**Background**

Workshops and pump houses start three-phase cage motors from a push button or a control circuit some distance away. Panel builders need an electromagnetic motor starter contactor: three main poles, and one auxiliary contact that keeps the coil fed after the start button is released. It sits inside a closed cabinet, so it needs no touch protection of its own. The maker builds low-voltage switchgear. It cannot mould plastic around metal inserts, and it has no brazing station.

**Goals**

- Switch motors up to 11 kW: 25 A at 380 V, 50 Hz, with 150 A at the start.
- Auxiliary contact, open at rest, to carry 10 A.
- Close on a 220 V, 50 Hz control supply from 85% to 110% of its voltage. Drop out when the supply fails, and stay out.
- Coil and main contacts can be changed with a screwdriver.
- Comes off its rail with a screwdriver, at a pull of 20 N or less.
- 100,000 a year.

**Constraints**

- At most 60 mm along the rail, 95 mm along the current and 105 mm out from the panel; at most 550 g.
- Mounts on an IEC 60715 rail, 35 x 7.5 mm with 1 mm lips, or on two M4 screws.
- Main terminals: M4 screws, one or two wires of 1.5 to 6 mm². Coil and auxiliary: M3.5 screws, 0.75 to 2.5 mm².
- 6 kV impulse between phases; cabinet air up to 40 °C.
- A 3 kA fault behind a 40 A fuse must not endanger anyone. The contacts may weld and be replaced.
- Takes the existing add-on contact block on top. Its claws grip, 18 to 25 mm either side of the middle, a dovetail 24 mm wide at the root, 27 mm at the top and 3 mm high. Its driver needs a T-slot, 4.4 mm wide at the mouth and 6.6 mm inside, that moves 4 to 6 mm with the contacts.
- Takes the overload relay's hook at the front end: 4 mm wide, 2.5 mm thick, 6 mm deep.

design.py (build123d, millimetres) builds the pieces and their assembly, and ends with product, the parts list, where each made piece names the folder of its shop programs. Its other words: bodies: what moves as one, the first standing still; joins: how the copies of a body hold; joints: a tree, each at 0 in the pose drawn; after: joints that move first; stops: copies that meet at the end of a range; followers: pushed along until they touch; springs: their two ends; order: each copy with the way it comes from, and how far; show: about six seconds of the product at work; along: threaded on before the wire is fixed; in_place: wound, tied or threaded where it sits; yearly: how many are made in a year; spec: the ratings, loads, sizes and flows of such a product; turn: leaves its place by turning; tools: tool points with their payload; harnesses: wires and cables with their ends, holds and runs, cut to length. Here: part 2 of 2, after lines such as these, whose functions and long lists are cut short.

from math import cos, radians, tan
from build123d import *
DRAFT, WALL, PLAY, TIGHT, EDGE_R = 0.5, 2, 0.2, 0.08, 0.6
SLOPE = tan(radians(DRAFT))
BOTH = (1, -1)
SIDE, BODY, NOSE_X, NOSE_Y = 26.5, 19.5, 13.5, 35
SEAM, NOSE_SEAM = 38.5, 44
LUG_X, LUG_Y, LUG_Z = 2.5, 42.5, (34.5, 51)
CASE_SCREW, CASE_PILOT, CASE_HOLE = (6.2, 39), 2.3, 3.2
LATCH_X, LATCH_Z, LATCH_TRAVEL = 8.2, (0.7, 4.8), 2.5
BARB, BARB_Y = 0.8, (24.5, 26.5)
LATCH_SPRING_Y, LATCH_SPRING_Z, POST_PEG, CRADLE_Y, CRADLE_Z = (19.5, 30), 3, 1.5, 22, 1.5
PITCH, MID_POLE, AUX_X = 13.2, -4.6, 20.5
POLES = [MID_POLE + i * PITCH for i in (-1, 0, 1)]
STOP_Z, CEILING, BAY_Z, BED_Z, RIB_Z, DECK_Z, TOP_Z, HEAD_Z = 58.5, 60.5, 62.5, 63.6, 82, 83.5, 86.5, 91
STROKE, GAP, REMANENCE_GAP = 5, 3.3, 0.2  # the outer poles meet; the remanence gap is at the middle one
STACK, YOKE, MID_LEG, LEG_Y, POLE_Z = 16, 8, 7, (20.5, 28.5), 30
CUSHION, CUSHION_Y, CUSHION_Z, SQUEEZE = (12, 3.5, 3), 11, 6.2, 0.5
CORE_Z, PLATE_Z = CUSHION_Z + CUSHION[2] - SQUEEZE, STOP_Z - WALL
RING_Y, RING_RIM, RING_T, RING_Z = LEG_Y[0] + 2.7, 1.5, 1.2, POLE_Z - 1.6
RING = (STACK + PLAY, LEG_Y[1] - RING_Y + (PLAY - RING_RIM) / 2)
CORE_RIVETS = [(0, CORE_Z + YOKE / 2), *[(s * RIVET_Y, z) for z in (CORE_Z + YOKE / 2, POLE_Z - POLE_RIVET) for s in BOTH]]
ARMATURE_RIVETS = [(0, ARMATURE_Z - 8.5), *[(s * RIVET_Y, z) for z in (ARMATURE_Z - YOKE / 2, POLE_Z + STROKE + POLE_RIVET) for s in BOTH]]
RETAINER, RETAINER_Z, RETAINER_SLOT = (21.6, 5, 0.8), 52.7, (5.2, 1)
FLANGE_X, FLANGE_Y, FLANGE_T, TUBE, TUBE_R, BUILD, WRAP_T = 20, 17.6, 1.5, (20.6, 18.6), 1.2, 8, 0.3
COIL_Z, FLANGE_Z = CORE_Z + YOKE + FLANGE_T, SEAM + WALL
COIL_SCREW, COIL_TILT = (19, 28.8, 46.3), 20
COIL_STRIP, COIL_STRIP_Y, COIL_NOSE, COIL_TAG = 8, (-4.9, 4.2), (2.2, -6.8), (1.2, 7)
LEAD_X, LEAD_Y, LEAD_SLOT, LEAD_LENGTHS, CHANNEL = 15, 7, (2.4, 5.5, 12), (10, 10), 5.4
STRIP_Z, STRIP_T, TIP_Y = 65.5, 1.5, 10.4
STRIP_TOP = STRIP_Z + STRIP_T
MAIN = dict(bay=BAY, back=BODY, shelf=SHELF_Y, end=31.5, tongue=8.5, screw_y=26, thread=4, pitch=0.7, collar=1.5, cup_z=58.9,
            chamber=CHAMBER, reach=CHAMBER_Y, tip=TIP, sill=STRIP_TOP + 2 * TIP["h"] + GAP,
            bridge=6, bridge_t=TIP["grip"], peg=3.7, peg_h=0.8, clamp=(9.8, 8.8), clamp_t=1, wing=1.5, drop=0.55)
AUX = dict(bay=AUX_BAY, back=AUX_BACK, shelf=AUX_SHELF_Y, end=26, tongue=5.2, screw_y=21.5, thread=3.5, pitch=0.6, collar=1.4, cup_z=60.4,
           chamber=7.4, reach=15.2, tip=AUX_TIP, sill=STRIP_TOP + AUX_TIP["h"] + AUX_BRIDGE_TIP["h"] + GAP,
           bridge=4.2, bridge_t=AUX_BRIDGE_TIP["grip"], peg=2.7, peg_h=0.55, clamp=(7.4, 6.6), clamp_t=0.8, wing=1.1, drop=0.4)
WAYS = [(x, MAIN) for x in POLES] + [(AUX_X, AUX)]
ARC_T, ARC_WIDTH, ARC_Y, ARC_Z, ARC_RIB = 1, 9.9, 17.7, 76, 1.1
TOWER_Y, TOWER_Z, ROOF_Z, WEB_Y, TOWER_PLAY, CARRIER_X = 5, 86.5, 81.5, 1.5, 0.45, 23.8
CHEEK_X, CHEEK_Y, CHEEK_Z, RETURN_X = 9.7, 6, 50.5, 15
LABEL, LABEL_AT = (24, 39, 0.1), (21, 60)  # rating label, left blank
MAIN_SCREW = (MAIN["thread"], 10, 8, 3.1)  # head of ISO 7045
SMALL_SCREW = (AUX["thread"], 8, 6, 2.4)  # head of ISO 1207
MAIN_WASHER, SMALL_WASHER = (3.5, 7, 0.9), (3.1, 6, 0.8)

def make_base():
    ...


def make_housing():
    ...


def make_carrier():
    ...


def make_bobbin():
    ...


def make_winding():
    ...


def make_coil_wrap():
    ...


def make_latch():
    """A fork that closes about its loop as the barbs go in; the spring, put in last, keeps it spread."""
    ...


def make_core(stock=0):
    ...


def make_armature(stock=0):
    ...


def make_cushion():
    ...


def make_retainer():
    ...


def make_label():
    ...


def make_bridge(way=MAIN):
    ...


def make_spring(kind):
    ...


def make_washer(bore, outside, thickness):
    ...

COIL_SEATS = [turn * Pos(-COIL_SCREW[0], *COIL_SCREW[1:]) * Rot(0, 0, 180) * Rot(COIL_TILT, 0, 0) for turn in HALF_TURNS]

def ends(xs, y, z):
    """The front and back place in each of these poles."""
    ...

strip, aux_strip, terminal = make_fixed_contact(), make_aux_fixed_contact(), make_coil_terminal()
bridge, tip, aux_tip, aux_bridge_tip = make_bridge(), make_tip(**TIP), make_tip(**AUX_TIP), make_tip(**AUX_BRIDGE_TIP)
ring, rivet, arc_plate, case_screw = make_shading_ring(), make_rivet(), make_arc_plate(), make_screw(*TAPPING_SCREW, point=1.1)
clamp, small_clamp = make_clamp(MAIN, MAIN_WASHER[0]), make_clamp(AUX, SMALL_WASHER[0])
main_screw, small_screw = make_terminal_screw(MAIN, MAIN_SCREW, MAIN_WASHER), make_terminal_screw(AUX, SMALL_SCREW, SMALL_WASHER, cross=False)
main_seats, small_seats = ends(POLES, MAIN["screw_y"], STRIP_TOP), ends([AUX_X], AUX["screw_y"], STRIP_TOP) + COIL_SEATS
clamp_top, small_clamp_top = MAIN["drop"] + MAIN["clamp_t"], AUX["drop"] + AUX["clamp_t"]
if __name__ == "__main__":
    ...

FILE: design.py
    assembly = Compound(children=[
        Location() * make_base(),  # Base-1
        Location() * make_housing(),  # Housing-1
        Location() * make_carrier(),  # Carrier-1
        Location() * make_bobbin(),  # Bobbin-1
        Location() * make_winding(),  # Winding-1
        Location() * make_coil_wrap(),  # Coil wrap-1
        Location() * make_latch(),  # Rail latch-1
        Location() * make_core(),  # Core-1
        Location() * make_armature(),  # Armature-1
        *[p * make_cushion() for p in ends([0], CUSHION_Y, CUSHION_Z)],  # Cushion
        Pos(0, 0, RETAINER_Z) * Rot(0, 0, -90) * make_retainer(),  # Retainer-1
        *[p * ring for p in ends([0], RING_Y + (RING_RIM + RING[1]) / 2, RING_Z)],  # Shading ring
        *[Pos(STACK / 2, y, z) * Rot(0, 90, 0) * rivet for y, z in CORE_RIVETS + ARMATURE_RIVETS],  # Rivet
        *[p * strip for p in ends(POLES, 0, STRIP_Z)],  # Fixed contact
        *[p * aux_strip for p in ends([AUX_X], 0, STRIP_Z)],  # Aux fixed contact
        *[Pos(x, 0, MAIN["sill"]) * bridge for x in POLES],  # Bridge
        Pos(AUX_X, 0, AUX["sill"]) * make_bridge(AUX),  # Aux bridge-1
        *[p * tip for p in ends(POLES, TIP_Y, STRIP_TOP)],  # Contact tip
        *[p * Rot(180, 0, 0) * tip for p in ends(POLES, TIP_Y, MAIN["sill"])],  # Contact tip
        *[p * aux_tip for p in ends([AUX_X], TIP_Y, STRIP_TOP)],  # Aux contact tip
        *[p * Rot(180, 0, 0) * aux_bridge_tip for p in ends([AUX_X], TIP_Y, AUX["sill"])],  # Aux bridge tip
        *[p * Rot(90, 0, 0) * arc_plate for p in ends(POLES, ARC_Y, ARC_Z)],  # Arc plate
        *[p * Pos(0, 0, -STRIP_T) * terminal for p in COIL_SEATS],  # Coil terminal
        *[p * clamp for p in main_seats],  # Clamp plate
        *[p * small_clamp for p in small_seats],  # Small clamp plate
        *[p * Pos(0, 0, clamp_top) * make_washer(*MAIN_WASHER) for p in main_seats],  # Lock washer
        *[p * Pos(0, 0, small_clamp_top) * make_washer(*SMALL_WASHER) for p in small_seats],  # Small lock washer
        *[p * Pos(0, 0, clamp_top + MAIN_WASHER[2]) * main_screw for p in main_seats],  # Terminal screw
        *[p * Pos(0, 0, small_clamp_top + SMALL_WASHER[2]) * small_screw for p in small_seats],  # Small terminal screw
        *[Pos(s * CASE_SCREW[0], s * CASE_SCREW[1], LUG_Z[1]) * case_screw for s in BOTH],  # Housing screw
        *[Pos(s * RETURN_X, 0, FLANGE_Z) * make_spring("return") for s in BOTH],  # Return spring
        *[Pos(x, 0, MAIN["sill"] + MAIN["bridge_t"]) * make_spring("main") for x in POLES],  # Contact spring
        Pos(AUX_X, 0, AUX["sill"] + AUX["bridge_t"]) * make_spring("aux"),  # Aux contact spring-1
        Pos(0, -LATCH_SPRING_Y[0], LATCH_SPRING_Z) * Rot(90, 0, 0) * make_spring("latch"),  # Latch spring-1
        Pos((LABEL_AT[1] - SEAM) * SLOPE - SIDE, *LABEL_AT) * Rot(0, DRAFT - 90, 90) * make_label(),  # Label-1
    ])


def made(folder, material, finish, **more):
    return {"folder": folder, "material": material, "finish": finish, **more}


def bought(name, material, finish, grams, **more):
    return {"bought": name, "material": material, "finish": finish, "grams": grams, **more}


def rolled(way, screw, washer):
    neck = washer[2] + way["clamp_t"] + 2 * PLAY
    return [{"male": True, "d": way["thread"], "pitch": way["pitch"], "from": [0, 0, -neck], "to": [0, 0, -screw[1]]}]


def copies(name, *numbers):
    return [f"{name}-{n}" for n in numbers]


def put(names, way=(0, 0, 1), travel=60, **more):
    return {"put": [names] if isinstance(names, str) else names, "from": list(way), "travel": travel, **more}


def group(name, first, *steps):
    return {"group": name, "steps": [{"put": [first]}, *steps]}


def at(seat, *point):
    return list((seat * Pos(*point)).position)


def toward(seat, *way):
    return list((seat * Pos(*way)).position - seat.position)


ABOVE, BELOW, FRONT = (0, 0, 1), (0, 0, -1), (0, -1, 0)
SIX = range(1, 7)
CORE_SET, ARMATURE_SET = copies("Rivet", *range(1, 6)), copies("Rivet", *range(6, 11))
SEMS = "terminal screw M4 x 10 with captive spring lock washer and self-lifting wire clamp"
SMALL_SEMS = "terminal screw M3.5 x 8 with captive spring lock washer and self-lifting wire clamp"
SEMS_SETS = [[f"{name}-{n}" for name in ("Terminal screw", "Lock washer", "Clamp plate")] for n in SIX]
SMALL_SEMS_SETS = [[f"{name}-{n}" for name in ("Small terminal screw", "Small lock washer", "Small clamp plate")] for n in range(1, 5)]
STRIPS = [(f"Fixed contact-{n}", f"Contact tip-{n}", (-1) ** n) for n in SIX] + [(f"Aux fixed contact-{n}", f"Aux contact tip-{n}", (-1) ** n) for n in (1, 2)]
BRIDGES = [(f"Bridge-{n}", copies("Contact tip", 5 + 2 * n, 6 + 2 * n), f"Contact spring-{n}", x, MAIN) for n, x in enumerate(POLES, 1)]
BRIDGES.append(("Aux bridge-1", copies("Aux bridge tip", 1, 2), "Aux contact spring-1", AUX_X, AUX))

product = {
    "name": "Three-pole AC contactor 25 A",
    "yearly": 100000,
    "pieces": {
        "Base": made("base", "PA6-GF30 V0", "#aab3bb plastic"),
        "Housing": made("housing", "PA6-GF30 V0", "#eeece8 plastic"),
        "Carrier": made("carrier", "PBT-GF30 V0", "black plastic"),
        "Bobbin": made("bobbin", "PA6-GF30 V0", "#35b5dd plastic"),
        "Rail latch": made("rail_latch", "PA6-GF30 V0", "#d8261e plastic"),
        "Winding": made("winding", "copper winding", "copper"),
        "Coil wrap": made("coil_wrap", "insulation winding", "black plastic"),
        "Core": made("core", "electrical steel M400-50A", "steel"),
        "Armature": made("armature", "electrical steel M400-50A", "steel"),
        "Shading ring": made("shading_ring", "copper ETP", "copper", set=True),
        "Cushion": made("cushion", "rubber NBR", "black rubber"),
        "Retainer": made("retainer", "spring steel", "blackened steel"),
        "Fixed contact": made("fixed_contact", "brass C260", "tin"),
        "Aux fixed contact": made("aux_fixed_contact", "brass C260", "tin"),
        "Bridge": made("bridge", "copper ETP", "nickel"),
        "Aux bridge": made("aux_bridge", "brass C260", "nickel"),
        "Arc plate": made("arc_plate", "steel DC01", "nickel"),
        "Coil terminal": made("coil_terminal", "brass C260", "tin"),
        "Return spring": made("return_spring", "spring steel", "steel"),
        "Contact spring": made("contact_spring", "spring steel", "steel"),
        "Aux contact spring": made("aux_contact_spring", "spring steel", "steel"),
        "Latch spring": made("latch_spring", "spring steel", "steel"),
        "Label": made("label", "polyester film", "#d5d7e2 plastic"),
        "Contact tip": bought("silver-tin-oxide contact rivet 6 x 1.5, shank 3 x 3, 25 A", "copper", "silver", 0.55, set=True),
        "Aux contact tip": bought("silver contact rivet 4 x 1.2, shank 2 x 2.5, 12 A", "copper", "silver", 0.2, set=True),
        "Aux bridge tip": bought("silver contact rivet 4 x 1, shank 2 x 2, 10 A", "copper", "silver", 0.16, set=True),
        "Rivet": {"bought": "RIVET 2.5x16"},  # named by its grip; 20 long before it is set
        "Terminal screw": bought(SEMS, "steel", "zinc steel", 1.9, threads=rolled(MAIN, MAIN_SCREW, MAIN_WASHER)),
        "Lock washer": bought(SEMS, "zinc steel", "zinc steel", 0.2),
        "Clamp plate": bought(SEMS, "steel", "zinc steel", 0.6),
        "Small terminal screw": bought(SMALL_SEMS, "steel", "zinc steel", 1, threads=rolled(AUX, SMALL_SCREW, SMALL_WASHER)),
        "Small lock washer": bought(SMALL_SEMS, "zinc steel", "zinc steel", 0.13),
        "Small clamp plate": bought(SMALL_SEMS, "steel", "zinc steel", 0.25),
        "Housing screw": {"bought": "TAPPING 2.9x16", "finish": "zinc steel"},
    },
    "bodies": {"frame": ["Base-1"],  # terminal screws stand shut; they back off 4 (M4) and 3 (M3.5) and lift their clamps
               "carrier": ["Carrier-1", "Armature-1", "Retainer-1", *ARMATURE_SET],
               **{f"bridge {n}": [bridge, *tips] for n, (bridge, tips, *_) in enumerate(BRIDGES, 1)},
               "latch": ["Rail latch-1"]},
    "joins": [
        *[[tip, strip, "stake"] for strip, tip, _ in STRIPS],
        *[[tip, bridge, "stake"] for bridge, tips, *_ in BRIDGES for tip in tips],
        *[[strip, "Housing-1", "press"] for strip, *_ in STRIPS],
        *[[arc, "Housing-1", "press"] for arc in copies("Arc plate", *SIX)],
        *[[ring, "Core-1", "stake"] for ring in copies("Shading ring", 1, 2)],
        *[[terminal, "Bobbin-1", "press"] for terminal in copies("Coil terminal", 1, 2)],
        ["Retainer-1", "Carrier-1", "snap"],
        ["Rail latch-1", "Base-1", "snap"],  # the latch slides; its barbs catch only at the end of its travel
        ["Coil wrap-1", "Winding-1", "glue"], ["Label-1", "Housing-1", "glue"]],  # both are self-adhesive
    "joints": [  # the coil's field drives "pull", and holds it only while current flows
        {"name": "pull", "type": "slide", "on": "frame", "moves": "carrier", "at": [0, 0, STOP_Z], "axis": BELOW, "range": [0, STROKE]},
        *[{"name": f"wipe {n}", "type": "slide", "on": "carrier", "moves": f"bridge {n}", "at": [x, 0, way["sill"]], "axis": ABOVE, "range": [0, STROKE - GAP]}
          for n, (x, way) in enumerate(WAYS, 1)],
        {"name": "latch", "type": "slide", "on": "frame", "moves": "latch", "at": [0, -BARB_Y[0], LATCH_SPRING_Z], "axis": FRONT, "range": [0, LATCH_TRAVEL]}],
    "stops": [{"joint": "pull", "at": 0, "between": ["Carrier-1", "Housing-1"]}, {"joint": "pull", "at": STROKE, "between": ["Armature-1", "Core-1"]},
              *[{"joint": "latch", "at": end, "between": ["Rail latch-1", "Base-1"]} for end in (0, LATCH_TRAVEL)]],
    "followers": [{"joint": f"wipe {n}", "between": [tips[0], STRIPS[2 * n - 2][1]], "toward": -1} for n, (_, tips, *_) in enumerate(BRIDGES, 1)],
    "springs": [
        *[{"copy": f"Return spring-{n}", "from": ["frame", [s * RETURN_X, 0, FLANGE_Z]], "to": ["carrier", [s * RETURN_X, 0, PLATE_Z]]} for n, s in enumerate(BOTH, 1)],
        *[{"copy": spring, "from": [f"bridge {n}", [x, 0, way["sill"] + way["bridge_t"]]], "to": ["carrier", [x, 0, ROOF_Z]]}
          for n, (_, _, spring, x, way) in enumerate(BRIDGES, 1)],
        {"copy": "Latch spring-1", "from": ["latch", [0, -LATCH_SPRING_Y[0], LATCH_SPRING_Z]], "to": ["frame", [0, -LATCH_SPRING_Y[1], LATCH_SPRING_Z]]}],
    "harnesses": [  # the leads are the winding's own ends in sleeving
        {"name": f"Coil lead {net}", "after": "Coil wrap-1",
         "ends": {"coil": {"on": "Winding-1", "by": "lead", "at": [s * LEAD_X, -s * LEAD_Y, SEAM], "out": [0, -0.6 * s, 0.8]},
                  "tag": {"on": terminal, "by": "solder", "at": at(seat, 0, COIL_TAG[1] - 1, -STRIP_T), "out": toward(seat, *BELOW)}},
         "holds": {"dab": {"by": "glue", "on": "Bobbin-1", "at": [s * (COIL_SCREW[0] - 1.5), -s * (FLANGE_Y - 2), FLANGE_Z + 0.5], "along": [0.3 * s, -s, 0]}},
         "runs": [["coil", LEAD_LENGTHS[0], "dab", LEAD_LENGTHS[1], "tag"]],
         "wires": [[net, "coil.1", "tag.1", "AWG28 PTFE white", 0.05]]}
        for net, s, terminal, seat in zip(("A2", "A1"), BOTH, copies("Coil terminal", 1, 2), COIL_SEATS)],
    "order": [
        {"put": ["Base-1"]}, put("Rail latch-1", FRONT), put("Latch spring-1", BELOW), put(copies("Cushion", 1, 2)),
        group("core", "Core-1", put(CORE_SET, (1, 0, 0)), put(copies("Shading ring", 1, 2))), put("@core"),
        group("coil", "Bobbin-1",  # a terminal goes in nose first, and is pressed down in front of its backstop
              *[put(f"Coil terminal-{n}", toward(seat * Rot(15, 0, 0), 0, 1, 0), 20, turn={"at": at(seat, 0, COIL_STRIP_Y[0], 0), "axis": toward(seat, 1, 0, 0), "angle": 15})
                for n, seat in enumerate(COIL_SEATS, 1)],
              {"put": ["Winding-1"], "in_place": "wound"}, {"put": ["Coil wrap-1"], "in_place": "wound"},
              *[put(screw, toward(seat, *ABOVE)) for screw, seat in zip(SMALL_SEMS_SETS[2:], COIL_SEATS)]),
        put("@coil"), put(copies("Return spring", 1, 2)),
        *[group(strip, strip, put(tip)) for strip, tip, _ in STRIPS],
        *[group(bridge, bridge, put(tips, BELOW)) for bridge, tips, *_ in BRIDGES],
        group("armature", "Armature-1", put(ARMATURE_SET, (1, 0, 0))),
        group("carrier", "Carrier-1",  # a bridge goes through its window aslant and is turned flat
              *[{"put": [f"@{bridge}"], "path": [[-0.35, 0, 0.05], [0, -60, 0]],
                 "turn": {"at": [x + way["bridge"] / 2 - 0.1, 0, way["sill"] + way["bridge_t"] - 0.1], "axis": [0, 1, 0], "angle": 60}}
                for bridge, _, _, x, way in BRIDGES],
              put([spring for _, _, spring, *_ in BRIDGES], FRONT), put("@armature", BELOW), put("Retainer-1", (1, 0, 0))),
        group("head", "Housing-1", put(copies("Arc plate", *SIX), BELOW), put("@carrier", BELOW),
              *[put(f"@{strip}", (0, side, 0)) for strip, _, side in STRIPS],
              *[put(screw) for screw in SEMS_SETS + SMALL_SEMS_SETS[:2]]),
        put("@head"), put(copies("Housing screw", 1, 2)), put("Label-1", (-1, 0, 0))],
    "show": [{"move": {"pull": STROKE}, "seconds": 1}, {"move": {"pull": 0}, "seconds": 1}, {"move": {"pull": STROKE}, "seconds": 0.5},
             {"move": {"pull": 0}, "seconds": 0.5}, {"move": {"latch": LATCH_TRAVEL}, "seconds": 1.5}, {"move": {"latch": 0}, "seconds": 1}],
    # ratings of the main poles, the fault current behind a 40 A fuse upstream; the auxiliary carries 10 A and the coil takes 220 V
    "spec": {"mates": [["Base-1", "DIN foot"]], "swap": {"pull": ABOVE, "grip": "Housing-1", "release": "latch", "live": False, "tools": True},
             "volts": 380, "amps": 25, "hz": 50, "ka": 3, "bil_kv": 6, "watts_lost": 6, "ip": 0, "grams": 490, "size": [2 * SIDE, 2 * LUG_Y, HEAD_Z]},
}
